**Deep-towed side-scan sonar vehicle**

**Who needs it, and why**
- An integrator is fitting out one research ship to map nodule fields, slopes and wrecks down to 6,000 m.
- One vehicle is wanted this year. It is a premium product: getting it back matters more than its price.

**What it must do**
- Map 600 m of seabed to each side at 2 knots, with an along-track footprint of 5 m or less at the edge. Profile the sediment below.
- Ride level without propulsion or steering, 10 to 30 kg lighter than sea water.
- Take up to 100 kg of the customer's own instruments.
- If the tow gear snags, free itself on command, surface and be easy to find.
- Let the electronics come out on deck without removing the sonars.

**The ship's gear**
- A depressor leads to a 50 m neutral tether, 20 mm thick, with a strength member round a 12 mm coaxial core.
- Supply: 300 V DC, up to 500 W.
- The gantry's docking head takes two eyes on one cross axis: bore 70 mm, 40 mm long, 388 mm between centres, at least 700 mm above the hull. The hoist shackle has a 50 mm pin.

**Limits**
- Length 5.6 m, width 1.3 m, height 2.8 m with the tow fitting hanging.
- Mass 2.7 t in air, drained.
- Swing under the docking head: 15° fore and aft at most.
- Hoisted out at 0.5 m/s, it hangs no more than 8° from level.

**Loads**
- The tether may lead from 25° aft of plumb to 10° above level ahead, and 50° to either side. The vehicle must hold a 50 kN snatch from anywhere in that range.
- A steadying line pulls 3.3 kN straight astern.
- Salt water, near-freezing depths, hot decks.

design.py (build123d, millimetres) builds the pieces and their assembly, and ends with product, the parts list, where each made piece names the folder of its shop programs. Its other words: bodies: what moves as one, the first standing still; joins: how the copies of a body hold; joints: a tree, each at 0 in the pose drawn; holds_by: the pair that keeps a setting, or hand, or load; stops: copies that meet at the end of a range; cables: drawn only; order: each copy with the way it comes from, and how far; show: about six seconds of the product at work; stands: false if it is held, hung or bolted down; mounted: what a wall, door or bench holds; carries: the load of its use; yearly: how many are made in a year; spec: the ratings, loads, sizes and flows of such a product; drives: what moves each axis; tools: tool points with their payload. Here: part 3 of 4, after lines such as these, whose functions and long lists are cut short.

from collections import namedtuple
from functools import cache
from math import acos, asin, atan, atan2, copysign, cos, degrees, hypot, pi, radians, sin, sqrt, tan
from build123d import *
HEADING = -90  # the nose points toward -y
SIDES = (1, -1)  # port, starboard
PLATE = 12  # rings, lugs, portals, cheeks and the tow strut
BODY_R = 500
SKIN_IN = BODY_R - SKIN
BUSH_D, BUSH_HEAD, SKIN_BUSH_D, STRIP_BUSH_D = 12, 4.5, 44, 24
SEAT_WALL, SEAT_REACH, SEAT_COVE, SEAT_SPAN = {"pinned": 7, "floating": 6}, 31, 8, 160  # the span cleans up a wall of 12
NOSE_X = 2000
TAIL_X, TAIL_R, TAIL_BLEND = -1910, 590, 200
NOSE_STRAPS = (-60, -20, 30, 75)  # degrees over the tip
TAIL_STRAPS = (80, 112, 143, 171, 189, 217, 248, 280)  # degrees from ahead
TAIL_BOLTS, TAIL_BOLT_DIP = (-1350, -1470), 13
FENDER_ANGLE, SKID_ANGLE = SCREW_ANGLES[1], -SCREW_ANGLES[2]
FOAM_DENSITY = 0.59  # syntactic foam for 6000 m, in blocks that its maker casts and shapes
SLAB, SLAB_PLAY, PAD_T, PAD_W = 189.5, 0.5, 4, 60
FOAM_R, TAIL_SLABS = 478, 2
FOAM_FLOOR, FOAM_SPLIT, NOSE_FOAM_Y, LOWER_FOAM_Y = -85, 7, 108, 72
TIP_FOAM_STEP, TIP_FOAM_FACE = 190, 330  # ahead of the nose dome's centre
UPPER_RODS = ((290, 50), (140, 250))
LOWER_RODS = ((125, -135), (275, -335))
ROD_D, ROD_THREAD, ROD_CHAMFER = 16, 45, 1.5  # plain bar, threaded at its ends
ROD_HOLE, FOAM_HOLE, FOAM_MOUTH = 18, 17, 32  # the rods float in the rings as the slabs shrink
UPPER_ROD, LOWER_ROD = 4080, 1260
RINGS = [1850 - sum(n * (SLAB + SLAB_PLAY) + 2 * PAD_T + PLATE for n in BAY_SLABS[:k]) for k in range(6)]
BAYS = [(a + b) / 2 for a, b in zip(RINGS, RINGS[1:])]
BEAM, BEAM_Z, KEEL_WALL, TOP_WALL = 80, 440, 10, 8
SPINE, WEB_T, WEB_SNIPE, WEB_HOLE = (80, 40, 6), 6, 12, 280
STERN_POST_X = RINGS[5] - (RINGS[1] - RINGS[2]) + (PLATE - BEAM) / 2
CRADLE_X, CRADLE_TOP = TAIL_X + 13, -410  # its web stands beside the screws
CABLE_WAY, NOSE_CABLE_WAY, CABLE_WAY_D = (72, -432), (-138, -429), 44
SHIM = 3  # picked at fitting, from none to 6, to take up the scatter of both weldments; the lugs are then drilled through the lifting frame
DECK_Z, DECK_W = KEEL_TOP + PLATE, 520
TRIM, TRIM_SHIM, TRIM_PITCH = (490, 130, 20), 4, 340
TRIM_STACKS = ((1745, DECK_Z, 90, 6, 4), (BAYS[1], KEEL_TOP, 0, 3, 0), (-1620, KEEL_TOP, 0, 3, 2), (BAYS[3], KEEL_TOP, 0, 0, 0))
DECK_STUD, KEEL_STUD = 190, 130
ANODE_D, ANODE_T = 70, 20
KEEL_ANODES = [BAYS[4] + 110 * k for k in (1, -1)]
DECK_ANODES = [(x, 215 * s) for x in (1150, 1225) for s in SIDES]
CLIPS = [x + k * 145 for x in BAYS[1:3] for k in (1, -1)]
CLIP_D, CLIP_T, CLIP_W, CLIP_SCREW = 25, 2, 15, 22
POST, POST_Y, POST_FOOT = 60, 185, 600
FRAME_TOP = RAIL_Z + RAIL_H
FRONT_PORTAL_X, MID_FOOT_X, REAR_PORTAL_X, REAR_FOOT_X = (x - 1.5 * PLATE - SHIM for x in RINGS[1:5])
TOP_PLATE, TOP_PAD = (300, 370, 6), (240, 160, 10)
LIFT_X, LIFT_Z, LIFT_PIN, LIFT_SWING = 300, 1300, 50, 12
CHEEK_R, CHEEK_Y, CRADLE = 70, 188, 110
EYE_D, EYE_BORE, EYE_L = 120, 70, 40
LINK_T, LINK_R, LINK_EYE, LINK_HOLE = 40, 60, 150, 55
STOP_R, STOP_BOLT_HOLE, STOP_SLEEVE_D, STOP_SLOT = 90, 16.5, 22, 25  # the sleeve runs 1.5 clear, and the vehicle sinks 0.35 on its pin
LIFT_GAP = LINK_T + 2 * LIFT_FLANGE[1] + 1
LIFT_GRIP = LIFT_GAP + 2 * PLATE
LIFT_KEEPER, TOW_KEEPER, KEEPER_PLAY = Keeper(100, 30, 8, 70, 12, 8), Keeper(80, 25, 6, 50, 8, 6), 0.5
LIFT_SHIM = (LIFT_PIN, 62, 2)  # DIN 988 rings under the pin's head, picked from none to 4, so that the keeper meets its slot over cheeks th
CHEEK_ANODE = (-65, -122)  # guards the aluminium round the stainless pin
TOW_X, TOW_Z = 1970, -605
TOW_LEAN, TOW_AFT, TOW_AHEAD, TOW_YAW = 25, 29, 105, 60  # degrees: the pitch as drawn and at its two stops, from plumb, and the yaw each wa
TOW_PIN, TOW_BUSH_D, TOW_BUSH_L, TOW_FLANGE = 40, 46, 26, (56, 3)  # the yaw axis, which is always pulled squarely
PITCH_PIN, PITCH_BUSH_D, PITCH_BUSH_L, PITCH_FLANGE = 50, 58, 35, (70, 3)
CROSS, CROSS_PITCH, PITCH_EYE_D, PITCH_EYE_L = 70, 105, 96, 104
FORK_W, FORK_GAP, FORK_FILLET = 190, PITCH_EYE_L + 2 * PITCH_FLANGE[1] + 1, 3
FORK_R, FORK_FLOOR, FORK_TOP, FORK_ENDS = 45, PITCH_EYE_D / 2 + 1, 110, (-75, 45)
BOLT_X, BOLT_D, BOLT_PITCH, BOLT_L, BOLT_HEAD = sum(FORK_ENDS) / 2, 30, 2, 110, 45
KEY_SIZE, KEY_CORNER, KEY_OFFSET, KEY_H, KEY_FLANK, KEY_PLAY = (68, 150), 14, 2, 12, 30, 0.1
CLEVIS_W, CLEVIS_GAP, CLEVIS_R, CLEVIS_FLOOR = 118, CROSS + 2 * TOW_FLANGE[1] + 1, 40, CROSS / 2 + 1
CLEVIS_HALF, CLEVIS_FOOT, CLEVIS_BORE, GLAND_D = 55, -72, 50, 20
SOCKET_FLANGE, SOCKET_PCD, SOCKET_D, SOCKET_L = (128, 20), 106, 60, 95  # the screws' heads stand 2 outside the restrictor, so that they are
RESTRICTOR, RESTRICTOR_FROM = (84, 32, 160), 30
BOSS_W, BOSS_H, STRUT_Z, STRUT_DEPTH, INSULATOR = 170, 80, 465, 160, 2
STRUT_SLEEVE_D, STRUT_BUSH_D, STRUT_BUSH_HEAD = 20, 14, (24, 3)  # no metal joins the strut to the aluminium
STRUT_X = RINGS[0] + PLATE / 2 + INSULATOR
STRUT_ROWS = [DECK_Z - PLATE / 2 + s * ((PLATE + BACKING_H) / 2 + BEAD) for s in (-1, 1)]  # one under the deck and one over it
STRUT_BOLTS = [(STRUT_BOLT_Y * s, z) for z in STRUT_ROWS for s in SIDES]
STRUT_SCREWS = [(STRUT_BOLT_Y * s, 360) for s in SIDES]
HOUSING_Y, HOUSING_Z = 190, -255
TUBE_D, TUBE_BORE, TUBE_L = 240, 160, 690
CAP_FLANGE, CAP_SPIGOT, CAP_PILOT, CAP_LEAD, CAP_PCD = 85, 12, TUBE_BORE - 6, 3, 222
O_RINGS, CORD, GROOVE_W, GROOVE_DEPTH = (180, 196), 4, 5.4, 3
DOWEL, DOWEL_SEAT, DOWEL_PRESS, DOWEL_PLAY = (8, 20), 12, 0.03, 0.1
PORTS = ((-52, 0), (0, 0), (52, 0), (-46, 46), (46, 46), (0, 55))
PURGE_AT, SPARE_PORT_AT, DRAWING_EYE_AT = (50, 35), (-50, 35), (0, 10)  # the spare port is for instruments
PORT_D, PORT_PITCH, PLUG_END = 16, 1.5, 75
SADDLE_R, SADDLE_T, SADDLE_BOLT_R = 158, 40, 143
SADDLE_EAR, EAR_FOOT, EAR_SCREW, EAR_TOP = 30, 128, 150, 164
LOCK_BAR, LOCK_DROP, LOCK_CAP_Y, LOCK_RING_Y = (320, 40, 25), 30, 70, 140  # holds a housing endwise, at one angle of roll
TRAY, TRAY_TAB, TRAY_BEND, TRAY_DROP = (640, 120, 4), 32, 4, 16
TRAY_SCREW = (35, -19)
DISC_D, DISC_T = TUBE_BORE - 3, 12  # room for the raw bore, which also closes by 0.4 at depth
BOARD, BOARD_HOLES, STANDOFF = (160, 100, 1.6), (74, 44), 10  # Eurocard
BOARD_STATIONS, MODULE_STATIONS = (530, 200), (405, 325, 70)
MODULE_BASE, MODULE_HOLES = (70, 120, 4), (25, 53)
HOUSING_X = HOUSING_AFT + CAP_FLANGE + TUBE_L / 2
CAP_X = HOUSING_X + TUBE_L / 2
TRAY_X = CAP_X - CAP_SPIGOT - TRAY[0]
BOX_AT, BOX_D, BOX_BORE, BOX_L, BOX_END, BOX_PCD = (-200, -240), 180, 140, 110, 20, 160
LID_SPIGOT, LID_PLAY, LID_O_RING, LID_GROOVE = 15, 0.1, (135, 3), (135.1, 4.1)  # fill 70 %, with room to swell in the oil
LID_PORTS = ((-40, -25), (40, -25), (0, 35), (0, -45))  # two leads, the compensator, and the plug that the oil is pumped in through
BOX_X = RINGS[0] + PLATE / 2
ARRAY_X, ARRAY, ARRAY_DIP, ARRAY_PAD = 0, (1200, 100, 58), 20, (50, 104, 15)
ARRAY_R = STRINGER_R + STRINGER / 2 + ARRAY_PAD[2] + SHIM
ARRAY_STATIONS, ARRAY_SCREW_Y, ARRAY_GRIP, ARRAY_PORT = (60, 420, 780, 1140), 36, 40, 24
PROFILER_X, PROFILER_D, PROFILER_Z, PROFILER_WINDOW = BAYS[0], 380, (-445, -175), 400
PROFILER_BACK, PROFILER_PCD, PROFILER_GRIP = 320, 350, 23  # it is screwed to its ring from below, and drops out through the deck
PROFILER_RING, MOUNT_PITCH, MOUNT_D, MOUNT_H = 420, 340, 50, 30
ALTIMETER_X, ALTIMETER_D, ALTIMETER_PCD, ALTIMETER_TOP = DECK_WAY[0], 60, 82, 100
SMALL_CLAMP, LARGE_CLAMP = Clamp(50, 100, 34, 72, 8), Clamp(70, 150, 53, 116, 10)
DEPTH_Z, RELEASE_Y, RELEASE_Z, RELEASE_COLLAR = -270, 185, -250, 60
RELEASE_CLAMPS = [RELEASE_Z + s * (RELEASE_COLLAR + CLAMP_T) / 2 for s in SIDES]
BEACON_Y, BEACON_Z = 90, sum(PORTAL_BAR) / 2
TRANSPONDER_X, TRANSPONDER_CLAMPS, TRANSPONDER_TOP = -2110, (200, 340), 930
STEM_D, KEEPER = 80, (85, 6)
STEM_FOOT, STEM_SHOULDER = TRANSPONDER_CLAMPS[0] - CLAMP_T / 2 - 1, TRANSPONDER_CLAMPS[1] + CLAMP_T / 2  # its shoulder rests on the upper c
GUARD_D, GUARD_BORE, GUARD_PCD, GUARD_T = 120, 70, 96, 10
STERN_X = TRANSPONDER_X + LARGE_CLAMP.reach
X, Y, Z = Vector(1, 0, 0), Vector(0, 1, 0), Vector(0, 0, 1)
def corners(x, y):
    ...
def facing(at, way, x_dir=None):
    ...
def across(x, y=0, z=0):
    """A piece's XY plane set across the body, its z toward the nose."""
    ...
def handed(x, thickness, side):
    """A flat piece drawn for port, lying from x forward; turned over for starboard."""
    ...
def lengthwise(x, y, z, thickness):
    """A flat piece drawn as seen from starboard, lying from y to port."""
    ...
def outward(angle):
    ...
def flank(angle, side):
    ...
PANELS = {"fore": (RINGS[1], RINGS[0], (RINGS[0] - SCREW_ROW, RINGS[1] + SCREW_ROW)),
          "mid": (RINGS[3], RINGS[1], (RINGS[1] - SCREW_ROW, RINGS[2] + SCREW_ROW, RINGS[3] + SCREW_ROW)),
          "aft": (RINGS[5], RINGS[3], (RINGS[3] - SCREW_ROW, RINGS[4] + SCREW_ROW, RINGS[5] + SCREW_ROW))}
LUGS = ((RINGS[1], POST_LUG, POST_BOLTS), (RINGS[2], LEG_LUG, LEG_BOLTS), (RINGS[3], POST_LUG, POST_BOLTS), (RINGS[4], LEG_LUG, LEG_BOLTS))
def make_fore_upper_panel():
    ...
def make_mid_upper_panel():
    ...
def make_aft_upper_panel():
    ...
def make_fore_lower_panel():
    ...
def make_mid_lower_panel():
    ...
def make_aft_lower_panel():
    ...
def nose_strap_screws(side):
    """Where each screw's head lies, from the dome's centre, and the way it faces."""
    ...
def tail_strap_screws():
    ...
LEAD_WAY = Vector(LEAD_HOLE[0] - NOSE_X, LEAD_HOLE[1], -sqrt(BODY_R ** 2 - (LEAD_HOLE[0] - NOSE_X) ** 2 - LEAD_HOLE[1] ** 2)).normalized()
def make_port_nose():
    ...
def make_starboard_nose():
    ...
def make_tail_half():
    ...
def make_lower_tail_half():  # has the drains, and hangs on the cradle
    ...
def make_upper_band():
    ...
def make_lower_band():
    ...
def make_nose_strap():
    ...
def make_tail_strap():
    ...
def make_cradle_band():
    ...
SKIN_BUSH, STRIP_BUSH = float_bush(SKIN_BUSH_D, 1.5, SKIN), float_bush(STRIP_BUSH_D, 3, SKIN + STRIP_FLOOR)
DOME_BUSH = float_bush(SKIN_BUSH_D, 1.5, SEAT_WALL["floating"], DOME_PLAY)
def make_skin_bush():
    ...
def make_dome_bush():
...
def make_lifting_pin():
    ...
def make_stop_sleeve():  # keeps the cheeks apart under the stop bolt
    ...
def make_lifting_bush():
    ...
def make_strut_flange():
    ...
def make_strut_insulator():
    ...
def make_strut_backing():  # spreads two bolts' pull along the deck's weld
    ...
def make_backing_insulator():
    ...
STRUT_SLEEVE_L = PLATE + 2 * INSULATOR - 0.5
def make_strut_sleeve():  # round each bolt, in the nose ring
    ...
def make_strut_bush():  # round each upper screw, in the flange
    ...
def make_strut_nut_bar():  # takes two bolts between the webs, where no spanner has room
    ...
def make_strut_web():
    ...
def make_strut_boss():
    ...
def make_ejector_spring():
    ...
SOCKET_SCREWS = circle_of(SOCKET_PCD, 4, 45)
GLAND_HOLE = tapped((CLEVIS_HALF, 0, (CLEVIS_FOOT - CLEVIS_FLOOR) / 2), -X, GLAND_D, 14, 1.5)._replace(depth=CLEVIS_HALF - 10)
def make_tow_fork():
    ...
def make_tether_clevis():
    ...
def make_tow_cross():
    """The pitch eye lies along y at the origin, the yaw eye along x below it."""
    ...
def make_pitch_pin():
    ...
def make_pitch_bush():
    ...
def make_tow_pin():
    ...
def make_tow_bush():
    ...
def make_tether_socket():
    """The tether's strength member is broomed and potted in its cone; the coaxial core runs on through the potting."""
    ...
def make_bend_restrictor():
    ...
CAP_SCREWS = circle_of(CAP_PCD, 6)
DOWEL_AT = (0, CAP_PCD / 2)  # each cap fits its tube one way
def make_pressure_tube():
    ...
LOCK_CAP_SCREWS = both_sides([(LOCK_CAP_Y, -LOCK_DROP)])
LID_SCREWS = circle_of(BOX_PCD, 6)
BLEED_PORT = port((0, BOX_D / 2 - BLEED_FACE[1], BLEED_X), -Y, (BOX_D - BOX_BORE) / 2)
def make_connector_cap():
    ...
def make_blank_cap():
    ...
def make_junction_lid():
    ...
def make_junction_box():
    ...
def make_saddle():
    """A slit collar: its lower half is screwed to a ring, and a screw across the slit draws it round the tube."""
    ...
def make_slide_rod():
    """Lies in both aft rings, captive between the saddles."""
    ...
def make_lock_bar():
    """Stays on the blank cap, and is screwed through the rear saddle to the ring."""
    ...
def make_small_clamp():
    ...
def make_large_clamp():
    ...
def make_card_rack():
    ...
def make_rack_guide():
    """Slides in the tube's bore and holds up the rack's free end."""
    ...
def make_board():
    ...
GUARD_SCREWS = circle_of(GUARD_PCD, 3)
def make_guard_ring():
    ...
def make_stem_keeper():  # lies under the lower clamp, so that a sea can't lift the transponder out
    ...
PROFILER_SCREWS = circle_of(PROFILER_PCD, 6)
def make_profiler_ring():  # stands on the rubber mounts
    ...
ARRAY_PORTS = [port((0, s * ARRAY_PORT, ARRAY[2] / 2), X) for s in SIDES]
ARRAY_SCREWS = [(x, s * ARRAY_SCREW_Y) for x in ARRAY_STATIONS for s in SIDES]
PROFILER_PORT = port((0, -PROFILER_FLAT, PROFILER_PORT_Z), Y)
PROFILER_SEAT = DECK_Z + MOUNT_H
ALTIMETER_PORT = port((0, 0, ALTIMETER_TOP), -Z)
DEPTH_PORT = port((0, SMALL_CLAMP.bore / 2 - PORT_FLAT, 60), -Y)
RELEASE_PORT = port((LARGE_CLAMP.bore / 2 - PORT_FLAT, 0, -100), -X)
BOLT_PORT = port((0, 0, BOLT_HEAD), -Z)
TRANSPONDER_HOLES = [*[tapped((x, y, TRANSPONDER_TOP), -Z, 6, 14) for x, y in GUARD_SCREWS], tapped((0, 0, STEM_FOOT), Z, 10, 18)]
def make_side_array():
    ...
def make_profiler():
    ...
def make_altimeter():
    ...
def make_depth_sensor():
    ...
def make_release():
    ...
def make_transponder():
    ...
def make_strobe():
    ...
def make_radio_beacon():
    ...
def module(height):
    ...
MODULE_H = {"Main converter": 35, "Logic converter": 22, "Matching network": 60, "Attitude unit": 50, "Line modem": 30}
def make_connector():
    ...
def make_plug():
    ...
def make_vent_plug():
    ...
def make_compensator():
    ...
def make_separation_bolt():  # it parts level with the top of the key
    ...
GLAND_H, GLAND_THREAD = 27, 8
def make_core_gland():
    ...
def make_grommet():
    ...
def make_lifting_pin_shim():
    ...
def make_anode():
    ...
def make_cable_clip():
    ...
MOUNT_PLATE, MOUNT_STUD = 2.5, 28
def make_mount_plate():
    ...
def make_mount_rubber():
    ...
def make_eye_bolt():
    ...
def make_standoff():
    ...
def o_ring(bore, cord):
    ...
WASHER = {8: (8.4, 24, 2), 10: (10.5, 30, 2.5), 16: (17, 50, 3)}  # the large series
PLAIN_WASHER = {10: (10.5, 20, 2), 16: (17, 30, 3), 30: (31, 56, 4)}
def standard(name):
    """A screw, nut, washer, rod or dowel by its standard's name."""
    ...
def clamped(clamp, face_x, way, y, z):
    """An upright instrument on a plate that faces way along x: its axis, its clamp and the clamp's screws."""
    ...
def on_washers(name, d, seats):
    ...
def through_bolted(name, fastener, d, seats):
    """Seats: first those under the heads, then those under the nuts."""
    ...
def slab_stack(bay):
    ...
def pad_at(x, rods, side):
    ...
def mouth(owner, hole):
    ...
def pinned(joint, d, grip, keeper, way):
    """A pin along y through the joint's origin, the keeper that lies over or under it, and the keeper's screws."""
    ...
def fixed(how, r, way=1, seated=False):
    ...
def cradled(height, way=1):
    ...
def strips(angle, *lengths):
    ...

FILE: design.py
NOSE_SLAB_X = BOX_X + PAD_T
UPPER_STACK = (TAIL_SLAB_X - PAD_T, NOSE_X + TIP_FOAM_FACE + PAD_T)
LOWER_STACK = (RINGS[3] - PLATE / 2, RINGS[1] + PLATE / 2)
LOWER_BAYS = (1, 2)
# Each pad on a ring: the ring, the face, and the rods that pass through it.
RING_PADS = [(k, way, UPPER_RODS) for k in range(6) for way in SIDES] + [(bay + k, way, LOWER_RODS) for bay in LOWER_BAYS for k, way in ((0, -1), (1, 1))]
ROD_ENDS = [(Vector(x, y, z), X * way) for rods, stack in ((UPPER_RODS, UPPER_STACK), (LOWER_RODS, LOWER_STACK)) for y, z in both_sides(rods) for x, way in zip(stack, (-1, 1))]
LUG_BOLTS = [Vector(x, y, z) for x, _, angles in LUGS for y, z in both_sides(lug_holes(angles))]
SKIN_BUSH_R, DOME_BUSH_R, STRIP_BUSH_R = (SKIN_IN + profile[0][1] for profile in (SKIN_BUSH, DOME_BUSH, STRIP_BUSH))
FLANKS = [outward(flank(-ARRAY_DIP, s)) for s in SIDES]

LIFT = Pos(LIFT_X, 0, LIFT_Z)
FORK = Pos(TOW_X, 0, TOW_Z)
CROSS_AT = FORK * Rot(Y=-TOW_LEAN)
CLEVIS = CROSS_AT * Pos(Z=-CROSS_PITCH) * Rot(Z=90)
SOCKET = CLEVIS * Pos(Z=CLEVIS_FOOT) * Rot(X=180)
GLAND = mouth(CLEVIS, GLAND_HOLE)
KEY = FORK * Pos(BOLT_X, 0, FORK_TOP)
BOLT = KEY * Pos(Z=BOSS_H + PLAIN_WASHER[BOLT_D][2])
LIFT_PINNED = pinned(LIFT, LIFT_PIN, LIFT_GRIP, LIFT_KEEPER, -1)
TOW_PINNED = [pinned(FORK, PITCH_PIN, FORK_W, TOW_KEEPER, 1), pinned(CLEVIS, TOW_PIN, CLEVIS_W, TOW_KEEPER, -1)]
BACKING_X = RINGS[0] - PLATE / 2 - INSULATOR - PLATE
STRUT_SEATS = [facing((STRUT_X + PLATE + STRUT_BUSH_HEAD[1], y, z), X) for y, z in STRUT_SCREWS]

FRONT_CAPS = [across(CAP_X, s * HOUSING_Y, HOUSING_Z) for s in SIDES]  # the signal housing lies to port, the power housing to starboard
REAR_CAPS = [facing((CAP_X - TUBE_L, s * HOUSING_Y, HOUSING_Z), -X, -Y) for s in SIDES]
CAPS = [cap for pair in zip(FRONT_CAPS, REAR_CAPS) for cap in pair]
RACKS = [Pos(TRAY_X, s * HOUSING_Y, HOUSING_Z - TRAY_DROP) for s in SIDES]
BOARDS = {name: rack * Pos(x, 0, TRAY[2] + STANDOFF) for rack, names in zip(RACKS, (("Receiver board", "Telemetry board"), ("Power board", "Transmitter board"))) for name, x in zip(names, BOARD_STATIONS)}
MODULES = {name: rack * Pos(x, 0, TRAY[2]) for rack, names in zip(RACKS, (("Attitude unit", "Line modem"), ("Main converter", "Logic converter", "Matching network"))) for name, x in zip(names, MODULE_STATIONS)}
COLLARS = [(facing((x, s * HOUSING_Y, HOUSING_Z), -X, -Y), way) for s in SIDES for x, way in ((RINGS[4] + PLATE / 2 + SADDLE_T, -1), (RINGS[5] - PLATE / 2, 1))]
LOCK_BARS = [cap * Pos(0, -LOCK_DROP, CAP_FLANGE) for cap in REAR_CAPS]
COLLAR_SIDES = (1, 1, -1, -1)
BOX = across(BOX_X, *BOX_AT)
LID = BOX * Pos(Z=BOX_L)
ARRAYS = [facing(X * ARRAY_X + way * ARRAY_R, way, X) for way in FLANKS]
PROFILER, ALTIMETER = Pos(X=PROFILER_X), Pos(ALTIMETER_X, 0, DECK_Z)
SMALL_HELD = [clamped(SMALL_CLAMP, RINGS[1] + PLATE / 2, 1, 0, DEPTH_Z), *[clamped(SMALL_CLAMP, FRONT_PORTAL_X + PLATE, 1, s * BEACON_Y, BEACON_Z) for s in SIDES]]
RELEASE = Pos(BOX_X + LARGE_CLAMP.reach, RELEASE_Y, RELEASE_Z)
LARGE_HELD = [*[clamped(LARGE_CLAMP, BOX_X, 1, RELEASE_Y, z) for z in RELEASE_CLAMPS], *[clamped(LARGE_CLAMP, STERN_X, -1, 0, z) for z in TRANSPONDER_CLAMPS]]
STACK_TOPS = [p + Z * (weights * TRIM[2] + shims * TRIM_SHIM) for studs, (*_, weights, shims) in zip(STUDS, TRIM_STACKS) for p in studs]
FRAME_SEATS = [facing(at + X * x, X * way) for x, way in ((-1.5 * PLATE - SHIM, -1), (PLATE / 2, 1)) for at in LUG_BOLTS]
STOP_SEATS = [LIFT * facing((0, s * LIFT_GRIP / 2, -STOP_R), Y * s) for s in (-1, 1)]
TAIL_BOLT_SEATS = [facing(X * x + outward(180 + TAIL_BOLT_DIP) * r, outward(180 + TAIL_BOLT_DIP) * way) for r, way in ((BODY_R, 1), (sqrt(SKIN_IN ** 2 - WASHER[10][1] ** 2 / 4), -1)) for x in TAIL_BOLTS]
EAR_SEATS = [p * facing((way * s * SADDLE_EAR, EAR_SCREW, SADDLE_T / 2), X * (way * s)) for way in (1, -1) for (p, _), s in zip(COLLARS, COLLAR_SIDES)]
ANODES = [*[facing((x, s * BEAM / 2, -BEAM_Z), Y * s) for x in KEEL_ANODES for s in SIDES], *[Pos(x, y, DECK_Z) for x, y in DECK_ANODES],
          *[LIFT * facing((CHEEK_ANODE[0], s * LIFT_GRIP / 2, CHEEK_ANODE[1]), Y * s) for s in SIDES]]
CLIP_PLACES = [facing((x, s * BEAM / 2, CABLE_WAY[1]), Y * s, -Z) for x in CLIPS for s in SIDES]
PORTAL_POSTS = (REAR_PORTAL_X + PLATE + POST / 2, FRONT_PORTAL_X - POST / 2)
TOP_PLATES = (REAR_PORTAL_X + TOP_PLATE[0] / 2, LIFT_X + CRADLE + 20 + TOP_PLATE[0] / 2, FRONT_PORTAL_X + PLATE - TOP_PLATE[0] / 2)
SOCKETS = {**{(name, k): cap * Pos(x, y, CAP_FLANGE) for name, cap in zip(("signal", "power"), FRONT_CAPS) for k, (x, y) in enumerate(PORTS)},
           **{("junction", k): LID * Pos(x, y, BOX_END) for k, (x, y) in enumerate(LID_PORTS[:2])},
           **{(name, k): mouth(array, hole) for name, array in zip(("port array", "starboard array"), ARRAYS) for k, hole in enumerate(ARRAY_PORTS)},
           ("profiler", 0): mouth(PROFILER, PROFILER_PORT), ("altimeter", 0): mouth(ALTIMETER, ALTIMETER_PORT),
           ("depth", 0): mouth(SMALL_HELD[0][0], DEPTH_PORT), ("release", 0): mouth(RELEASE, RELEASE_PORT), ("bolt", 0): mouth(BOLT, BOLT_PORT)}

PLACES = {
    "Keel": [MEMBERS["Keel"].place],
    "Top beam": [MEMBERS["Top beam"].place],
    "Spine bar": [MEMBERS["Spine bar"].place],
    "Fore web": [lengthwise(BAYS[0], -WEB_T / 2, FOAM_FLOOR + WEB_H / 2, WEB_T)],
    "Spine web": [lengthwise(x, -WEB_T / 2, FOAM_FLOOR + WEB_H / 2, WEB_T) for x in (*BAYS[1:], (RINGS[5] - PLATE / 2 + STERN_POST_X + BEAM / 2) / 2)],
    **{name: [PORT[name].place, STARBOARD[name].place] for name in PORT if name != "Brace"},
    "Nose ring": [across(RINGS[0] - PLATE / 2)],
    "Mid ring": [across(x - PLATE / 2) for x in RINGS[1:4]],
    "Aft ring": [across(x - PLATE / 2) for x in RINGS[4:]],
    "Upper band": [across(x) for x in RINGS],
    "Lower band": [across(x) for x in RINGS],
    "Post lug": [handed(x - PLATE / 2, PLATE, s) for x in (RINGS[1], RINGS[3]) for s in SIDES],
    "Leg lug": [handed(x - PLATE / 2, PLATE, s) for x in (RINGS[2], RINGS[4]) for s in SIDES],
    "Profiler deck": [Pos(Z=DECK_Z - PLATE)],
    "Stern plate": [across(STERN_X)],
    "Stern post": [MEMBERS["Stern post"].place],
    "Keel hanger": [MEMBERS["Keel hanger"].place],
    "Tail cradle": [across(CRADLE_X)],
    "Cradle band": [across(TAIL_X)],
    "Drogue boom": [facing((BOOM_X, 0, 0), -X, Z)],
    "Boom end": [facing((BOOM_X - BOOM_L, 0, 0), -X)],
    "Trim weight": [stack * Pos(Z=k * TRIM[2]) for stack, (*_, weights, _) in zip(STACKS, TRIM_STACKS) for k in range(weights)],
    "Trim shim": [stack * Pos(Z=weights * TRIM[2] + k * TRIM_SHIM) for stack, (*_, weights, shims) in zip(STACKS, TRIM_STACKS) for k in range(shims)],
    "Deck stud": [Pos(p + Z * (DECK_STUD - PLATE)) for p in DECK_STUDS],
    "Keel stud": [Pos(p + Z * (KEEL_STUD - KEEL_WALL)) for p in KEEL_STUDS],
    "Trim washer": [Pos(p) for p in STACK_TOPS],
    "Trim nut": [Pos(p + Z * WASHER[10][2]) for p in STACK_TOPS],
    "Anode": ANODES,
    "Anode screw": [p * Pos(Z=ANODE_T) for p in ANODES],
    "Cable clip": CLIP_PLACES,
    "Clip screw": [p * Pos(CLIP_SCREW, 0, 2 * CLIP_T) for p in CLIP_PLACES],

    "Upper foam": [handed(x, SLAB, s) for s in SIDES for x in (*[x for bay in range(5) for x in slab_stack(bay)], *[TAIL_SLAB_X + k * SLAB for k in range(TAIL_SLABS)])],
    "Lower foam": [handed(x, SLAB, s) for s in SIDES for bay in LOWER_BAYS for x in slab_stack(bay)],
    "Nose foam": [handed(NOSE_SLAB_X, SLAB, s) for s in SIDES],
    "Nose tip foam": [across(NOSE_X)],

    "Foam pad": [*[pad_at(RINGS[k] + way * (PLATE + PAD_T) / 2 - PAD_T / 2, rods, s) for k, way, rods in RING_PADS for s in SIDES],
                 *[pad_at(x, UPPER_RODS, s) for x in (UPPER_STACK[0], UPPER_STACK[1] - PAD_T) for s in SIDES]],
    "Upper tie rod": [facing(((sum(UPPER_STACK) + UPPER_ROD) / 2, y, z), X) for y, z in both_sides(UPPER_RODS)],
    "Lower tie rod": [facing(((sum(LOWER_STACK) + LOWER_ROD) / 2, y, z), X) for y, z in both_sides(LOWER_RODS)],
    "Rod washer": [facing(at, way) for at, way in ROD_ENDS],
    "Rod nut": [facing(at + way * WASHER[ROD_D][2], way) for at, way in ROD_ENDS],

    **{f"{length.title()} {half} panel": [across(0)] for length in PANELS for half in ("upper", "lower")},
    "Port nose": [Pos(X=NOSE_X)],
    "Starboard nose": [Pos(X=NOSE_X)],
    "Grommet": [facing(X * NOSE_X + LEAD_WAY * BODY_R, LEAD_WAY)],
    "Nose strap": [facing((NOSE_X, 0, 0), -Y, X) * Rot(Z=a) for a in NOSE_STRAPS],
    "Tail half": [Pos(X=TAIL_X)],
    "Lower tail half": [Pos(X=TAIL_X) * Rot(X=180)],
    "Tail strap": [Pos(X=TAIL_X) * Rot(Z=a) for a in TAIL_STRAPS],
    **through_bolted("Tail", "bolt", 10, TAIL_BOLT_SEATS),
    "Skin screw": fixed("pinned", BODY_R) + fixed("pinned", SKIN_IN + SEAT_WALL["pinned"], seated=True),
    "Skin bush": fixed("floating", SKIN_BUSH_R, -1) + cradled(SKIN_BUSH[0][1], -1),
    "Dome bush": fixed("floating", DOME_BUSH_R, -1, seated=True),
    "Bush screw": fixed("floating", SKIN_BUSH_R + BUSH_HEAD) + fixed("floating", DOME_BUSH_R + BUSH_HEAD, seated=True) + cradled(SKIN_BUSH[0][1] + BUSH_HEAD),
    "Strap screw": [*[Pos(X=NOSE_X) * facing(*screw) for s in SIDES for screw in nose_strap_screws(s)], *[Pos(X=TAIL_X) * Rot(X=turn) * facing(*screw) for turn in (0, 180) for screw in tail_strap_screws()]],
    "Fender": strips(FENDER_ANGLE, "fore"),
    "Fore skid": strips(SKID_ANGLE, "fore"),
    "Skid": strips(SKID_ANGLE, "mid", "aft"),
    "Strip bush": fixed("strip", STRIP_BUSH_R, -1),
    "Strip screw": fixed("strip", STRIP_BUSH_R + BUSH_HEAD),
    "Drogue eye": [facing((TAIL_X - TAIL_R, 0, 0), -X, Y)],

    "Front portal": [across(FRONT_PORTAL_X)],
    "Rear portal": [across(REAR_PORTAL_X)],
    "Mid foot": [handed(MID_FOOT_X, PLATE, s) for s in SIDES],
    "Rear foot": [handed(REAR_FOOT_X, PLATE, s) for s in SIDES],
    "Port brace": [MEMBERS["Port brace"].place],
    "Starboard brace": [MEMBERS["Starboard brace"].place],
    "Post": [Pos(x, s * POST_Y) * MEMBERS["Post"].place for x in PORTAL_POSTS for s in SIDES],
    "Cross beam": [Pos(X=x) * MEMBERS["Cross beam"].place for x in PORTAL_POSTS],
    "Hoist beam": [Pos(X=x) * MEMBERS["Cross beam"].place for x in (LIFT_X - CRADLE, LIFT_X + CRADLE)],
    "Head cheek": [lengthwise(LIFT_X, y, LIFT_Z, PLATE) for y in (CHEEK_Y, -CHEEK_Y - PLATE)],
    "Docking eye": [LIFT * facing(Y * (s * (CHEEK_Y + (PLATE - EYE_L) / 2)), Y * s) for s in SIDES],
    "Pin cheek": [lengthwise(LIFT_X, y, LIFT_Z, PLATE) for y in (LIFT_GAP / 2, -LIFT_GRIP / 2)],
    "Top plate": [Pos(x, 0, FRAME_TOP) for x in TOP_PLATES],
    "Docking pad": [Pos(x, 0, FRAME_TOP + TOP_PLATE[2]) for x in TOP_PLATES[::2]],
    "Post shim": [handed(x - PLATE / 2 - SHIM, SHIM, s) for x in (RINGS[1], RINGS[3]) for s in SIDES],
    "Leg shim": [handed(x - PLATE / 2 - SHIM, SHIM, s) for x in (RINGS[2], RINGS[4]) for s in SIDES],
    **through_bolted("Frame", "bolt", 16, FRAME_SEATS),
    "Lifting link": [lengthwise(LIFT_X, -LINK_T / 2, LIFT_Z, LINK_T)],
    "Lifting bush": [LIFT * facing(Y * (s * LINK_T / 2), -Y * s) for s in SIDES],
    "Lifting pin": [LIFT_PINNED[0] * Pos(Z=-LIFT_SHIM[2])],
    "Lifting pin shim": [LIFT_PINNED[0] * Pos(Z=-LIFT_SHIM[2])],
    "Lifting pin keeper": [LIFT_PINNED[1]],
    "Lifting pin bolt": LIFT_PINNED[2],
    "Stop sleeve": [LIFT * facing((0, -LIFT_GAP / 2, -STOP_R), Y)],
    **through_bolted("Stop", "bolt", 16, STOP_SEATS),

    "Strut insulator": [across(BOX_X)],
    "Strut flange": [across(STRUT_X)],
    "Strut web": [lengthwise(STRUT_X + PLATE, y, 0, PLATE) for y in (BOSS_W / 2, -BOSS_W / 2 - PLATE)],
    "Strut boss": [KEY * Rot(X=180)],
    "Strut sleeve": [across(RINGS[0] - STRUT_SLEEVE_L / 2, y, z) for y, z in STRUT_BOLTS],
    "Backing insulator": [across(BACKING_X + PLATE, 0, z) for z in STRUT_ROWS],
    "Strut backing": [across(BACKING_X, 0, z) for z in STRUT_ROWS],
    "Strut bolt": [facing((BACKING_X, y, z), -X) for y, z in STRUT_BOLTS],
    "Strut nut bar": [across(STRUT_X + PLATE, 0, z) for z in STRUT_ROWS],
    "Strut bush": [facing((STRUT_X + PLATE, y, z), -X) for y, z in STRUT_SCREWS],
    "Strut washer": STRUT_SEATS,
    "Strut screw": [seat * Pos(Z=PLAIN_WASHER[10][2]) for seat in STRUT_SEATS],
    "Tow fork": [FORK],
    "Ejector spring": [KEY * Pos(Z=KEY_H)],
    "Separation washer": [KEY * Pos(Z=BOSS_H)],
    "Separation bolt": [BOLT],
    "Tow cross": [CROSS_AT],
    "Pitch bush": [FORK * facing(Y * (s * PITCH_EYE_L / 2), -Y * s) for s in SIDES],
    "Tow bush": [CLEVIS * facing(Y * (s * CROSS / 2), -Y * s) for s in SIDES],
    "Pitch pin": [TOW_PINNED[0][0]],
    "Tow pin": [TOW_PINNED[1][0]],
    "Tow pin keeper": [keeper for _, keeper, _ in TOW_PINNED],
    "Tow pin bolt": [bolt for _, _, bolts in TOW_PINNED for bolt in bolts],
    "Tether clevis": [CLEVIS],
    "Core gland": [GLAND],
    "Tether socket": [SOCKET],
    "Socket screw": [SOCKET * Pos(x, y, SOCKET_FLANGE[1]) for x, y in SOCKET_SCREWS],
    "Bend restrictor": [SOCKET * Pos(Z=RESTRICTOR_FROM)],

    "Pressure tube": [across(HOUSING_X, s * HOUSING_Y, HOUSING_Z) for s in SIDES],
    "Connector cap": FRONT_CAPS,
    "Blank cap": REAR_CAPS,
    "Inner O-ring": [cap * Pos(Z=GROOVE_DEPTH / 2) for cap in CAPS],
    "Outer O-ring": [cap * Pos(Z=GROOVE_DEPTH / 2) for cap in CAPS],
    "Cap dowel": [cap * Pos(*DOWEL_AT, -DOWEL_SEAT) for cap in CAPS],
    "Cap screw": [cap * Pos(x, y, CAP_FLANGE) for cap in CAPS for x, y in CAP_SCREWS],
    "Vent plug": [*[cap * Pos(*PURGE_AT, CAP_FLANGE) for cap in REAR_CAPS], LID * Pos(*LID_PORTS[3], BOX_END), mouth(BOX, BLEED_PORT), *[cap * Pos(*SPARE_PORT_AT, CAP_FLANGE) for cap in REAR_CAPS]],
    "Drawing eye": [cap * Pos(*DRAWING_EYE_AT, CAP_FLANGE) for cap in REAR_CAPS],
    "Lock bar": LOCK_BARS,
    **on_washers("Lock cap", 8, [bar * Pos(x, 0, LOCK_BAR[2]) for bar in LOCK_BARS for x, _ in LOCK_CAP_SCREWS]),
    **on_washers("Lock ring", 8, [bar * Pos(x, 0, LOCK_BAR[2]) for bar in LOCK_BARS for x, _ in LOCK_SCREWS]),
    "Slide rod": [across(BAYS[4], y, z) for y, z in SLIDES],
    "Card rack": RACKS,
    "Rack guide": [across(TRAY_X - DISC_T, s * HOUSING_Y, HOUSING_Z) for s in SIDES],
    "Rack screw": [rack * facing((x, y, z), X * way) for rack in RACKS for x, way in ((TRAY[0] - TRAY[2], -1), (TRAY[2], 1)) for y, z in both_sides([TRAY_SCREW])],
    **{name: [p] for name, p in (BOARDS | MODULES).items()},
    "Standoff": [p * Pos(x, y, -STANDOFF) for p in BOARDS.values() for x, y in corners(*BOARD_HOLES)],
    "Board screw": [p * Pos(x, y, BOARD[2]) for p in BOARDS.values() for x, y in corners(*BOARD_HOLES)],
    "Module screw": [p * Pos(x, y, MODULE_BASE[2]) for p in MODULES.values() for x, y in corners(*MODULE_HOLES)],
    "Saddle": [p for p, _ in COLLARS],
    **on_washers("Saddle", 8, [p * facing((x, y, SADDLE_T * (way > 0)), Z * way) for p, way in COLLARS for x, y in SADDLE_SCREWS]),
    **through_bolted("Collar", "screw", 8, EAR_SEATS),
    "Junction box": [BOX],
    "Junction lid": [LID],
    "Lid O-ring": [LID * Pos(Z=-LID_SPIGOT / 2)],
    "Lid screw": [LID * Pos(x, y, BOX_END) for x, y in LID_SCREWS],
    "Box screw": [BOX * facing((x, y, -PLATE), -Z) for x, y in BOX_SCREWS],
    "Compensator": [LID * Pos(*LID_PORTS[2], BOX_END)],
    "Connector": list(SOCKETS.values()),
    "Plug": list(SOCKETS.values()),

    "Port array": ARRAYS[:1],
    "Starboard array": ARRAYS[1:],
    "Array pad": [p * Pos(x, 0, -ARRAY_PAD[2] - SHIM) for p in ARRAYS for x in ARRAY_STATIONS],
    "Array shim": [p * Pos(x, y, -SHIM) for p in ARRAYS for x, y in ARRAY_SCREWS],
    "Array screw": [p * Pos(x, y, ARRAY_GRIP) for p in ARRAYS for x, y in ARRAY_SCREWS],
    "Profiler": [PROFILER],
    "Profiler ring": [PROFILER * Pos(Z=PROFILER_SEAT)],
    "Profiler screw": [PROFILER * facing((x, y, PROFILER_SEAT - PROFILER_GRIP), -Z) for x, y in PROFILER_SCREWS],
    "Mount plate": [p for x, y in MOUNTS for p in (Pos(x, y, DECK_Z), facing((x, y, DECK_Z + MOUNT_H), -Z))],
    "Mount rubber": [Pos(x, y, DECK_Z) for x, y in MOUNTS],
    "Mount nut": [facing((x, y, z), Z * way) for z, way in ((DECK_Z - PLATE, -1), (PROFILER_SEAT + PLATE, 1)) for x, y in MOUNTS],
    "Altimeter": [ALTIMETER],
    "Altimeter screw": [ALTIMETER * Pos(x, y, 8) for x, y in ALTIMETER_SCREWS],
    **{name: [held[0]] for name, held in zip(("Depth sensor", "Strobe", "Radio beacon"), SMALL_HELD)},
    "Release": [RELEASE],
    "Transponder": [Pos(X=TRANSPONDER_X)],
    "Guard ring": [Pos(TRANSPONDER_X, 0, TRANSPONDER_TOP)],
    "Guard screw": [Pos(TRANSPONDER_X + x, y, TRANSPONDER_TOP + GUARD_T) for x, y in GUARD_SCREWS],
    "Stem keeper": [Pos(TRANSPONDER_X, 0, STEM_FOOT - KEEPER[1])],
    "Keeper screw": [facing((TRANSPONDER_X, 0, STEM_FOOT - KEEPER[1]), -Z)],
    "Small clamp": [p for _, p, _ in SMALL_HELD],
    **on_washers("Small clamp", SMALL_CLAMP.screw, [p for _, _, screws in SMALL_HELD for p in screws]),
    "Large clamp": [p for _, p, _ in LARGE_HELD],
    **on_washers("Large clamp", LARGE_CLAMP.screw, [p for _, _, screws in LARGE_HELD for p in screws]),
}

STANDARD = {"Deck stud": f"ROD M10x{DECK_STUD}", "Keel stud": f"ROD M10x{KEEL_STUD}", "Trim washer": "ISO7093 M10", "Trim nut": "ISO7040 M10",
            "Anode screw": "ISO4762 M8x30", "Clip screw": "ISO4762 M6x12", "Rod washer": f"ISO7093 M{ROD_D}", "Rod nut": f"ISO7040 M{ROD_D}",
            "Skin screw": "ISO10642 M8x16", "Bush screw": "ISO10642 M8x20", "Strap screw": "ISO10642 M8x20", "Strip screw": "ISO10642 M8x35",
            "Tail bolt": "ISO4017 M10x30", "Tail washer": "ISO7093 M10", "Tail nut": "ISO7040 M10",
            "Frame bolt": "ISO4017 M16x60", "Frame nut": "ISO7040 M16", "Lifting pin bolt": "ISO4017 M12x20", "Stop bolt": "ISO4017 M16x100", "Stop nut": "ISO7040 M16",
            "Strut bolt": "ISO4017 M16x60", "Strut screw": "ISO4017 M10x30", "Strut washer": "ISO7089 M10", "Frame washer": "ISO7089 M16", "Stop washer": "ISO7089 M16",
            "Separation washer": f"ISO7089 M{BOLT_D}", "Tow pin bolt": "ISO4017 M8x16", "Socket screw": "ISO4762 M12x40", "Cap screw": "ISO4762 M8x100", "Cap dowel": "ISO2338 {}x{}".format(*DOWEL),
            "Lock cap screw": "ISO4762 M8x40", "Lock ring screw": "ISO4762 M8x80", "Lock cap washer": "ISO7093 M8", "Lock ring washer": "ISO7093 M8", "Profiler screw": "ISO4762 M10x35",
            "Rack screw": "ISO4762 M6x16", "Board screw": "ISO4762 M3x6", "Module screw": "ISO4762 M4x8", "Saddle screw": "ISO4762 M8x55", "Collar screw": "ISO4762 M8x75",
            "Collar nut": "ISO7040 M8", "Lid screw": "ISO4762 M6x35", "Box screw": "ISO4762 M8x30", "Array screw": "ISO4762 M8x55", "Mount nut": "ISO7040 M10",
            "Altimeter screw": "ISO4762 M6x20", "Guard screw": "ISO4762 M6x20", "Keeper screw": "ISO4762 M10x20", "Small clamp screw": "ISO4762 M8x80", "Large clamp screw": "ISO4762 M10x120",
            "Saddle washer": "ISO7093 M8", "Collar washer": "ISO7093 M8", "Small clamp washer": "ISO7093 M8", "Large clamp washer": "ISO7093 M10"}
TETHER_TIP = RESTRICTOR_FROM + RESTRICTOR[2]
HULL = Pos(Z=-(SOCKET * Pos(0, -RESTRICTOR[1] / 2, TETHER_TIP)).position.Z) * Rot(Z=HEADING)  # it hangs with its lowest point, the restrictor's tip, at z = 0


def copies(name, piece=None):
    piece = piece or standard(STANDARD[name])
    return [HULL * place * piece for place in PLACES[name]]


if __name__ == "__main__":
    assembly = Compound(children=[
        *copies("Keel", make_keel()),  # Keel
        *copies("Top beam", make_top_beam()),  # Top beam
        *copies("Spine bar", make_spine_bar()),  # Spine bar
        *copies("Fore web", make_fore_web()),  # Fore web
        *copies("Spine web", make_spine_web()),  # Spine web
        *copies("Rear leg", make_rear_leg()),  # Rear leg
        *copies("Diagonal", make_diagonal()),  # Diagonal
        *copies("Top rail", make_top_rail()),  # Top rail
        *copies("Upper rail", make_upper_rail()),  # Upper rail
        *copies("Lower rail", make_lower_rail()),  # Lower rail
        *copies("Stringer", make_stringer()),  # Stringer
        *copies("Foam bearer", make_foam_bearer()),  # Foam bearer
        *copies("Nose ring", make_nose_ring()),  # Nose ring
        *copies("Mid ring", make_mid_ring()),  # Mid ring
        *copies("Aft ring", make_aft_ring()),  # Aft ring
        *copies("Upper band", make_upper_band()),  # Upper band
        *copies("Lower band", make_lower_band()),  # Lower band
        *copies("Post lug", make_post_lug()),  # Post lug
        *copies("Leg lug", make_leg_lug()),  # Leg lug
        *copies("Profiler deck", make_profiler_deck()),  # Profiler deck
        *copies("Stern plate", make_stern_plate()),  # Stern plate
        *copies("Stern post", make_stern_post()),  # Stern post
        *copies("Keel hanger", make_keel_hanger()),  # Keel hanger
        *copies("Tail cradle", make_tail_cradle()),  # Tail cradle
        *copies("Cradle band", make_cradle_band()),  # Cradle band
        *copies("Drogue boom", make_drogue_boom()),  # Drogue boom
        *copies("Boom end", make_boom_end()),  # Boom end
        *copies("Trim weight", make_trim_weight()),  # Trim weight
        *copies("Trim shim", make_trim_shim()),  # Trim shim
        *copies("Deck stud"),  # Deck stud
        *copies("Keel stud"),  # Keel stud
        *copies("Trim washer"),  # Trim washer
        *copies("Trim nut"),  # Trim nut
        *copies("Anode", make_anode()),  # Anode
        *copies("Anode screw"),  # Anode screw
        *copies("Cable clip", make_cable_clip()),  # Cable clip
        *copies("Clip screw"),  # Clip screw
        *copies("Upper foam", make_upper_foam()),  # Upper foam
        *copies("Lower foam", make_lower_foam()),  # Lower foam
        *copies("Nose foam", make_nose_foam()),  # Nose foam
        *copies("Nose tip foam", make_nose_tip_foam()),  # Nose tip foam
        *copies("Foam pad", make_foam_pad()),  # Foam pad
        *copies("Upper tie rod", make_upper_tie_rod()),  # Upper tie rod
        *copies("Lower tie rod", make_lower_tie_rod()),  # Lower tie rod
        *copies("Rod washer"),  # Rod washer
        *copies("Rod nut"),  # Rod nut
        *copies("Fore upper panel", make_fore_upper_panel()),  # Fore upper panel
        *copies("Fore lower panel", make_fore_lower_panel()),  # Fore lower panel
        *copies("Mid upper panel", make_mid_upper_panel()),  # Mid upper panel
        *copies("Mid lower panel", make_mid_lower_panel()),  # Mid lower panel
        *copies("Aft upper panel", make_aft_upper_panel()),  # Aft upper panel
        *copies("Aft lower panel", make_aft_lower_panel()),  # Aft lower panel
        *copies("Port nose", make_port_nose()),  # Port nose
        *copies("Starboard nose", make_starboard_nose()),  # Starboard nose
        *copies("Grommet", make_grommet()),  # Grommet
        *copies("Nose strap", make_nose_strap()),  # Nose strap
        *copies("Tail half", make_tail_half()),  # Tail half
        *copies("Lower tail half", make_lower_tail_half()),  # Lower tail half
        *copies("Tail strap", make_tail_strap()),  # Tail strap
        *copies("Tail washer"),  # Tail washer
        *copies("Tail bolt"),  # Tail bolt
        *copies("Tail nut"),  # Tail nut
        *copies("Skin screw"),  # Skin screw
        *copies("Skin bush", make_skin_bush()),  # Skin bush
        *copies("Dome bush", make_dome_bush()),  # Dome bush
        *copies("Bush screw"),  # Bush screw
        *copies("Strap screw"),  # Strap screw
        *copies("Fender", make_fender()),  # Fender
        *copies("Fore skid", make_fender()),  # Fore skid
        *copies("Skid", make_skid()),  # Skid
        *copies("Strip bush", make_strip_bush()),  # Strip bush
        *copies("Strip screw"),  # Strip screw
        *copies("Drogue eye", make_eye_bolt()),  # Drogue eye
        *copies("Front portal", make_front_portal()),  # Front portal
        *copies("Rear portal", make_rear_portal()),  # Rear portal
        *copies("Mid foot", make_mid_foot()),  # Mid foot
        *copies("Rear foot", make_rear_foot()),  # Rear foot
        *copies("Port brace", make_port_brace()),  # Port brace
        *copies("Starboard brace", make_starboard_brace()),  # Starboard brace
        *copies("Post", make_post()),  # Post
        *copies("Cross beam", make_cross_beam()),  # Cross beam
        *copies("Hoist beam", make_hoist_beam()),  # Hoist beam
        *copies("Head cheek", make_head_cheek()),  # Head cheek
        *copies("Docking eye", make_docking_eye()),  # Docking eye
        *copies("Pin cheek", make_pin_cheek()),  # Pin cheek
        *copies("Top plate", make_top_plate()),  # Top plate
        *copies("Docking pad", make_docking_pad()),  # Docking pad
        *copies("Post shim", make_post_shim()),  # Post shim
        *copies("Leg shim", make_leg_shim()),  # Leg shim
        *copies("Frame washer"),  # Frame washer
        *copies("Frame bolt"),  # Frame bolt
        *copies("Frame nut"),  # Frame nut
        *copies("Lifting link", make_lifting_link()),  # Lifting link
        *copies("Lifting bush", make_lifting_bush()),  # Lifting bush
        *copies("Lifting pin", make_lifting_pin()),  # Lifting pin
        *copies("Lifting pin shim", make_lifting_pin_shim()),  # Lifting pin shim
        *copies("Lifting pin keeper", make_lifting_pin_keeper()),  # Lifting pin keeper
        *copies("Lifting pin bolt"),  # Lifting pin bolt
        *copies("Stop sleeve", make_stop_sleeve()),  # Stop sleeve
        *copies("Stop washer"),  # Stop washer
        *copies("Stop bolt"),  # Stop bolt
        *copies("Stop nut"),  # Stop nut
        *copies("Strut insulator", make_strut_insulator()),  # Strut insulator
        *copies("Strut flange", make_strut_flange()),  # Strut flange
        *copies("Strut web", make_strut_web()),  # Strut web
        *copies("Strut boss", make_strut_boss()),  # Strut boss
        *copies("Strut sleeve", make_strut_sleeve()),  # Strut sleeve
        *copies("Backing insulator", make_backing_insulator()),  # Backing insulator
        *copies("Strut backing", make_strut_backing()),  # Strut backing
        *copies("Strut bolt"),  # Strut bolt
        *copies("Strut nut bar", make_strut_nut_bar()),  # Strut nut bar
        *copies("Strut bush", make_strut_bush()),  # Strut bush
        *copies("Strut washer"),  # Strut washer
        *copies("Strut screw"),  # Strut screw
        *copies("Tow fork", make_tow_fork()),  # Tow fork
        *copies("Ejector spring", make_ejector_spring()),  # Ejector spring
        *copies("Separation washer"),  # Separation washer
        *copies("Separation bolt", make_separation_bolt()),  # Separation bolt
        *copies("Tow cross", make_tow_cross()),  # Tow cross
        *copies("Pitch bush", make_pitch_bush()),  # Pitch bush
        *copies("Pitch pin", make_pitch_pin()),  # Pitch pin
        *copies("Tow bush", make_tow_bush()),  # Tow bush
        *copies("Tow pin", make_tow_pin()),  # Tow pin
        *copies("Tow pin keeper", make_tow_pin_keeper()),  # Tow pin keeper
        *copies("Tow pin bolt"),  # Tow pin bolt
        *copies("Tether clevis", make_tether_clevis()),  # Tether clevis
        *copies("Core gland", make_core_gland()),  # Core gland
        *copies("Tether socket", make_tether_socket()),  # Tether socket
        *copies("Socket screw"),  # Socket screw
        *copies("Bend restrictor", make_bend_restrictor()),  # Bend restrictor
        *copies("Pressure tube", make_pressure_tube()),  # Pressure tube
        *copies("Connector cap", make_connector_cap()),  # Connector cap
        *copies("Blank cap", make_blank_cap()),  # Blank cap
        *copies("Inner O-ring", o_ring(O_RINGS[0], CORD)),  # Inner O-ring
        *copies("Outer O-ring", o_ring(O_RINGS[1], CORD)),  # Outer O-ring
        *copies("Cap dowel"),  # Cap dowel
        *copies("Cap screw"),  # Cap screw
        *copies("Vent plug", make_vent_plug()),  # Vent plug
        *copies("Drawing eye", make_eye_bolt()),  # Drawing eye
        *copies("Lock bar", make_lock_bar()),  # Lock bar
        *copies("Lock cap washer"),  # Lock cap washer
        *copies("Lock cap screw"),  # Lock cap screw
        *copies("Lock ring washer"),  # Lock ring washer
        *copies("Lock ring screw"),  # Lock ring screw
        *copies("Slide rod", make_slide_rod()),  # Slide rod
        *copies("Card rack", make_card_rack()),  # Card rack
        *copies("Rack guide", make_rack_guide()),  # Rack guide
        *copies("Rack screw"),  # Rack screw
        *copies("Receiver board", make_board()),  # Receiver board
        *copies("Telemetry board", make_board()),  # Telemetry board
        *copies("Power board", make_board()),  # Power board
        *copies("Transmitter board", make_board()),  # Transmitter board
        *copies("Attitude unit", module(MODULE_H["Attitude unit"])),  # Attitude unit
        *copies("Line modem", module(MODULE_H["Line modem"])),  # Line modem
        *copies("Main converter", module(MODULE_H["Main converter"])),  # Main converter
        *copies("Logic converter", module(MODULE_H["Logic converter"])),  # Logic converter
        *copies("Matching network", module(MODULE_H["Matching network"])),  # Matching network
        *copies("Standoff", make_standoff()),  # Standoff
        *copies("Board screw"),  # Board screw
        *copies("Module screw"),  # Module screw
        *copies("Saddle", make_saddle()),  # Saddle
        *copies("Saddle washer"),  # Saddle washer
        *copies("Saddle screw"),  # Saddle screw
        *copies("Collar washer"),  # Collar washer
        *copies("Collar screw"),  # Collar screw
        *copies("Collar nut"),  # Collar nut
        *copies("Junction box", make_junction_box()),  # Junction box
        *copies("Junction lid", make_junction_lid()),  # Junction lid
        *copies("Lid O-ring", o_ring(*LID_O_RING)),  # Lid O-ring
        *copies("Lid screw"),  # Lid screw
        *copies("Box screw"),  # Box screw
        *copies("Compensator", make_compensator()),  # Compensator
        *copies("Connector", make_connector()),  # Connector
        *copies("Plug", make_plug()),  # Plug
        *copies("Port array", make_side_array()),  # Port array
        *copies("Starboard array", make_side_array()),  # Starboard array
        *copies("Array pad", make_array_pad()),  # Array pad
        *copies("Array shim", make_array_shim()),  # Array shim
        *copies("Array screw"),  # Array screw
        *copies("Profiler", make_profiler()),  # Profiler
        *copies("Profiler ring", make_profiler_ring()),  # Profiler ring
        *copies("Profiler screw"),  # Profiler screw
        *copies("Mount plate", make_mount_plate()),  # Mount plate
        *copies("Mount rubber", make_mount_rubber()),  # Mount rubber
        *copies("Mount nut"),  # Mount nut
        *copies("Altimeter", make_altimeter()),  # Altimeter
        *copies("Altimeter screw"),  # Altimeter screw
        *copies("Depth sensor", make_depth_sensor()),  # Depth sensor
        *copies("Strobe", make_strobe()),  # Strobe

        *copies("Radio beacon", make_radio_beacon()),  # Radio beacon
        *copies("Release", make_release()),  # Release
        *copies("Transponder", make_transponder()),  # Transponder
        *copies("Guard ring", make_guard_ring()),  # Guard ring
        *copies("Guard screw"),  # Guard screw
        *copies("Stem keeper", make_stem_keeper()),  # Stem keeper
        *copies("Keeper screw"),  # Keeper screw
        *copies("Small clamp", make_small_clamp()),  # Small clamp
        *copies("Small clamp washer"),  # Small clamp washer
        *copies("Small clamp screw"),  # Small clamp screw
        *copies("Large clamp", make_large_clamp()),  # Large clamp
        *copies("Large clamp washer"),  # Large clamp washer
        *copies("Large clamp screw"),  # Large clamp screw
    ])


def named(name, *numbers):
    return [f"{name}-{k}" for k in numbers or range(1, len(PLACES[name]) + 1)]


def place_of(copy):
    name, _, number = copy.rpartition("-")
    return PLACES[name][int(number) - 1]


def where(name, test):
    return [copy for copy in named(name) if test(place_of(copy).position)]


def way_of(place):
    return Plane(place).z_dir


def numbers(vector):
    return [round(v, 4) + 0.0 for v in vector]


def course(vector):
    return numbers(Vector(vector).rotate(Axis.Z, HEADING))


def spot(point):
    return numbers((HULL * Pos(point)).position)


# ---- Pieces

ORANGE, WHITE = "#d5501a plastic", "white paint"
PLATE_ALLOY, TUBE_ALLOY, STAINLESS = "aluminium 5052-H32", "aluminium 6061-T6", "stainless steel 316"
MADE = [
    ("ASA", ORANGE, [*[f"{length.title()} {half} panel" for length in PANELS for half in ("upper", "lower")], "Port nose", "Starboard nose", "Tail half", "Lower tail half"]),
    (PLATE_ALLOY, "grey paint", ["Nose ring", "Mid ring", "Aft ring", "Upper band", "Lower band", "Profiler deck", "Stern plate", "Nose strap", "Tail strap", "Stem keeper",
                                 "Fore web", "Spine web", "Profiler ring", "Tail cradle", "Cradle band"]),
    (TUBE_ALLOY, "grey paint", ["Keel", "Top beam", "Stringer", "Spine bar", "Foam bearer", "Stern post", "Keel hanger", "Drogue boom", "Boom end", "Array pad"]),
    (TUBE_ALLOY, "#d5501a paint", ["Skin bush", "Dome bush", "Strip bush"]),
    (PLATE_ALLOY, WHITE, ["Post lug", "Leg lug", "Front portal", "Rear portal", "Mid foot", "Rear foot", "Head cheek", "Pin cheek", "Top plate", "Guard ring", "Post shim", "Leg shim"]),
    (TUBE_ALLOY, WHITE, ["Rear leg", "Upper rail", "Lower rail", "Diagonal", "Port brace", "Starboard brace", "Top rail", "Post", "Cross beam", "Hoist beam", "Docking eye"]),
    (PLATE_ALLOY, "aluminium", ["Card rack", "Array shim"]),
    (STAINLESS, "stainless steel", ["Lifting link", "Lifting pin", "Stop sleeve", "Strut flange", "Strut web", "Strut boss", "Strut backing", "Strut nut bar", "Tow fork", "Tow cross", "Pitch pin", "Tow pin", "Tether clevis", "Tether socket",
                                    "Lifting pin keeper", "Tow pin keeper", "Upper tie rod", "Lower tie rod"]),
    ("stainless steel 304", "stainless steel", ["Ejector spring"]),
    ("titanium grade 2", "titanium", ["Pressure tube", "Connector cap", "Blank cap", "Junction lid"]),
    ("mild steel S235", "black paint", ["Trim weight", "Trim shim"]),
    ("acetal (POM)", "black plastic", ["Strut insulator", "Backing insulator", "Rack guide", "Junction box", "Lock bar", "Slide rod"]),
    ("phenolic laminate", "brown plastic", ["Lifting bush", "Pitch bush", "Tow bush", "Strut sleeve", "Strut bush"]),
    ("HDPE", "white plastic", ["Saddle", "Small clamp", "Large clamp", "Fender"]),
    ("HDPE", ORANGE, ["Skid"]),
    ("TPU", "white plastic", ["Bend restrictor"]),
    ("rubber EPDM", "black rubber", ["Foam pad", "Docking pad"]),
    ("FR4", "green plastic", list(BOARDS))]


def female(*holes):
    return [{"male": False, "d": h.thread, "pitch": h.pitch, "from": numbers(h.at), "to": numbers(h.at + h.along * h.thread_depth)} for h in holes]


def thread(d, pitch, first, last, male=True):
    return [{"male": male, "d": d, "pitch": pitch, "from": [0, 0, first], "to": [0, 0, last]}]


def unit(name, material, finish, grams, threads=()):
    return {"bought": name, "material": material, "finish": finish, "grams": grams, **({"threads": threads} if threads else {})}


def foam_block(name):
    volume = make_nose_tip_foam().volume if name == "Nose tip foam" else (slab_outline(name).area - len(UPPER_RODS) * pi * FOAM_HOLE ** 2 / 4) * SLAB
    return unit(f"rigid syntactic buoyancy block, {FOAM_DENSITY} g/cm3, 6000 m, {name.lower().removesuffix(' foam')} shape", "glass microspheres in epoxy", "yellow plastic", round(volume * FOAM_DENSITY / 1000, -1))


def fastener(name):
    if name.startswith("ISO7093"):
        _, rim, t = WASHER[int(name.split("M")[1])]
        name = f"large washer {name}, {rim} x {t}, stainless A4"
    if name == STANDARD["Separation washer"]:
        _, rim, t = PLAIN_WASHER[BOLT_D]
        name = f"plain washer {name}, {rim} x {t}, stainless A4"
    return {"bought": name, "material": STAINLESS, "finish": "stainless steel"}


MOUNT = "rubber buffer mount 50 x 30 M10, two studs 28 mm, stainless"
PIECES = {
    **{name: {"folder": name.lower().replace(" ", "_"), "material": material, "finish": finish} for material, finish, names in MADE for name in names},
    **{name: fastener(size) for name, size in STANDARD.items()},
    "Fore skid": {"folder": "fender", "material": "HDPE", "finish": ORANGE},
    **{name: foam_block(name) for name in ("Upper foam", "Lower foam", "Nose foam", "Nose tip foam")},
    **{name: {"bought": f"ORING {bore}x{CORD}", "material": "rubber NBR", "finish": "black rubber"} for name, bore in zip(("Inner O-ring", "Outer O-ring"), O_RINGS)},
    "Lid O-ring": {"bought": "ORING {}x{}".format(*LID_O_RING), "material": "rubber NBR", "finish": "black rubber"},
    "Port array": unit("side-scan sonar array 170 kHz, 1200 x 100, 6000 m", "piezoceramic in polyurethane", "black rubber", 32000, female(*ARRAY_PORTS)),
    "Starboard array": unit("side-scan sonar array 190 kHz, 1200 x 100, 6000 m", "piezoceramic in polyurethane", "black rubber", 32000, female(*ARRAY_PORTS)),
    "Profiler": unit("sub-bottom profiler transducer 3.5 kHz, oil filled, 6000 m", "piezoceramic in oil", "black rubber", 95000, female(PROFILER_PORT)),
    "Altimeter": unit("sonar altimeter 12 V 2 W, 6000 m", "titanium", "black plastic", 1600, female(ALTIMETER_PORT)),
    "Depth sensor": unit("depth sensor 700 bar 12 V 0.3 W", "titanium", "titanium", 900, female(DEPTH_PORT)),
    "Release": unit("acoustic release command unit, self-powered, 6000 m", "titanium", "yellow paint", 6000, female(RELEASE_PORT)),
    "Transponder": unit("acoustic positioning transponder, self-powered, 6000 m", "titanium", "black rubber", 18000, female(*TRANSPONDER_HOLES)),
    "Strobe": unit("recovery strobe, self-powered, 6000 m", "titanium", WHITE, 1300),
    "Radio beacon": unit("recovery radio beacon, self-powered, 6000 m", "titanium", WHITE, 1300),
    "Main converter": unit("isolated converter module 300 V to 48 V 400 W", "aluminium", "black paint", 450),
    "Logic converter": unit("isolated converter module 48 V to 12 V 50 W", "aluminium", "black paint", 250),
    "Matching network": unit("potted matching transformer unit, three channels of 1 kW pulse, with an isolated receive winding", "ferrite and copper", "black plastic", 1200),
    "Line modem": unit("long-line FSK modem module for 10 km of coax, 50 ohm, transformer coupled, 500 kbit/s, RS-485, 12 V 6 W", "aluminium", "black paint", 300),
    "Attitude unit": unit("attitude unit 12 V 1 W, two inclinometers, compass and yaw rate", "aluminium", "black paint", 500),
    "Connector": unit("keyed bulkhead connector M16x1.5 with face seal, up to 8 poles, 600 V 10 A, 6000 m", "titanium", "titanium", 70, thread(PORT_D, PORT_PITCH, 0, -18) + thread(20, 1.5, 12, 28)),
    "Plug": unit("keyed moulded plug with locking sleeve M20x1.5, 600 V 10 A, 6000 m", "acetal (POM)", "black rubber", 45, thread(20, 1.5, 14, 28, False)),
    "Vent plug": unit("purge plug M16x1.5 with face seal", "titanium", "titanium", 32, thread(PORT_D, PORT_PITCH, 0, -14)),
    "Compensator": unit("diaphragm oil compensator 0.15 l, M16x1.5", "acetal (POM)", "blue plastic", 330, thread(PORT_D, PORT_PITCH, 0, -18)),
    "Separation bolt": unit(f"electric separation bolt M{BOLT_D}x{BOLT_PITCH} x {BOLT_L}, 350 kN, 6000 m", "nickel alloy 718", "stainless steel", 1150, thread(BOLT_D, BOLT_PITCH, 0, -BOLT_L) + female(BOLT_PORT)),
    "Core gland": unit("cable gland M20x1.5 for 12 mm cable, stainless A4", STAINLESS, "stainless steel", 60, thread(GLAND_D, 1.5, 0, -GLAND_THREAD)),
    "Grommet": unit("split rubber grommet, 35 hole, 8 wall, 12 cable", "rubber CR", "black rubber", 18),
    "Lifting pin shim": unit("shim ring DIN988 {} x {} x {}, stainless A4".format(*LIFT_SHIM), STAINLESS, "stainless steel", 17),
    "Anode": unit("zinc disc anode 70 x 20", "zinc", "zinc", 450),
    "Cable clip": unit("nylon cable clamp for a 25 mm bundle, M6", "PA6", "black plastic", 4),
    "Mount plate": unit(MOUNT, STAINLESS, "stainless steel", 55, thread(10, 1.5, 0, -MOUNT_STUD)),
    "Mount rubber": unit(MOUNT, "rubber CR", "black rubber", 55),
    **{name: unit("eye bolt DIN580 M12, 340 kg, stainless A4", STAINLESS, "stainless steel", 163, thread(12, 1.75, 0, -20.5)) for name in ("Drogue eye", "Drawing eye")},
    "Standoff": unit("board spacer M3, 10 high, with a 6 mm stud, brass", "brass", "brass", 2, thread(3, 0.5, 0, -6) + thread(3, 0.5, STANDOFF, STANDOFF - 7, False))}

# ---- Bodies and joins

LINK = named("Lifting link") + named("Lifting bush")
CROSS_BODY = named("Tow cross") + named("Pitch bush") + named("Tow bush")
TETHER_END = [*named("Tether clevis"), *named("Tether socket"), *named("Socket screw"), *named("Bend restrictor"), "Core gland-1", "Tow pin-1", "Tow pin keeper-2", *named("Tow pin bolt", 3, 4)]
VEHICLE = [copy for name in PLACES for copy in named(name) if copy not in LINK + CROSS_BODY + TETHER_END]
RING_COPIES = named("Nose ring") + named("Mid ring") + named("Aft ring")
WEBS = named("Fore web") + named("Spine web")
END_PADS = named("Foam pad")[2 * len(RING_PADS):]


def joined(how, firsts, seconds):
    return [[a, b, how] for a in firsts for b in seconds]


def paired(how, firsts, seconds):
    return [[a, b, how] for a, b in zip(firsts, seconds)]


def side_welds(k, brace):
    """One side of the lifting frame, MIG welded; k is 1 to port and 2 to starboard."""
    leg, diagonal, top, rails = f"Rear leg-{k}", f"Diagonal-{k}", f"Top rail-{k}", [f"Upper rail-{k}", f"Lower rail-{k}"]
    return [*joined("weld", [leg], [f"Rear foot-{k}", "Rear portal-1"]), *joined("weld", rails, [leg, "Rear portal-1", f"Mid foot-{k}"]),
            *joined("weld", [diagonal], [f"Mid foot-{k}", "Front portal-1", brace]), *paired("weld", named("Post", k, k + 2), ["Rear portal-1", "Front portal-1"]),
            *joined("weld", [top], [brace, "Rear portal-1", "Front portal-1", *named("Post", k, k + 2), *named("Cross beam"), *named("Hoist beam"), f"Head cheek-{k}", *named("Top plate")]),
            [f"Docking eye-{k}", f"Head cheek-{k}", "weld"], *joined("weld", [f"Pin cheek-{k}"], named("Hoist beam"))]
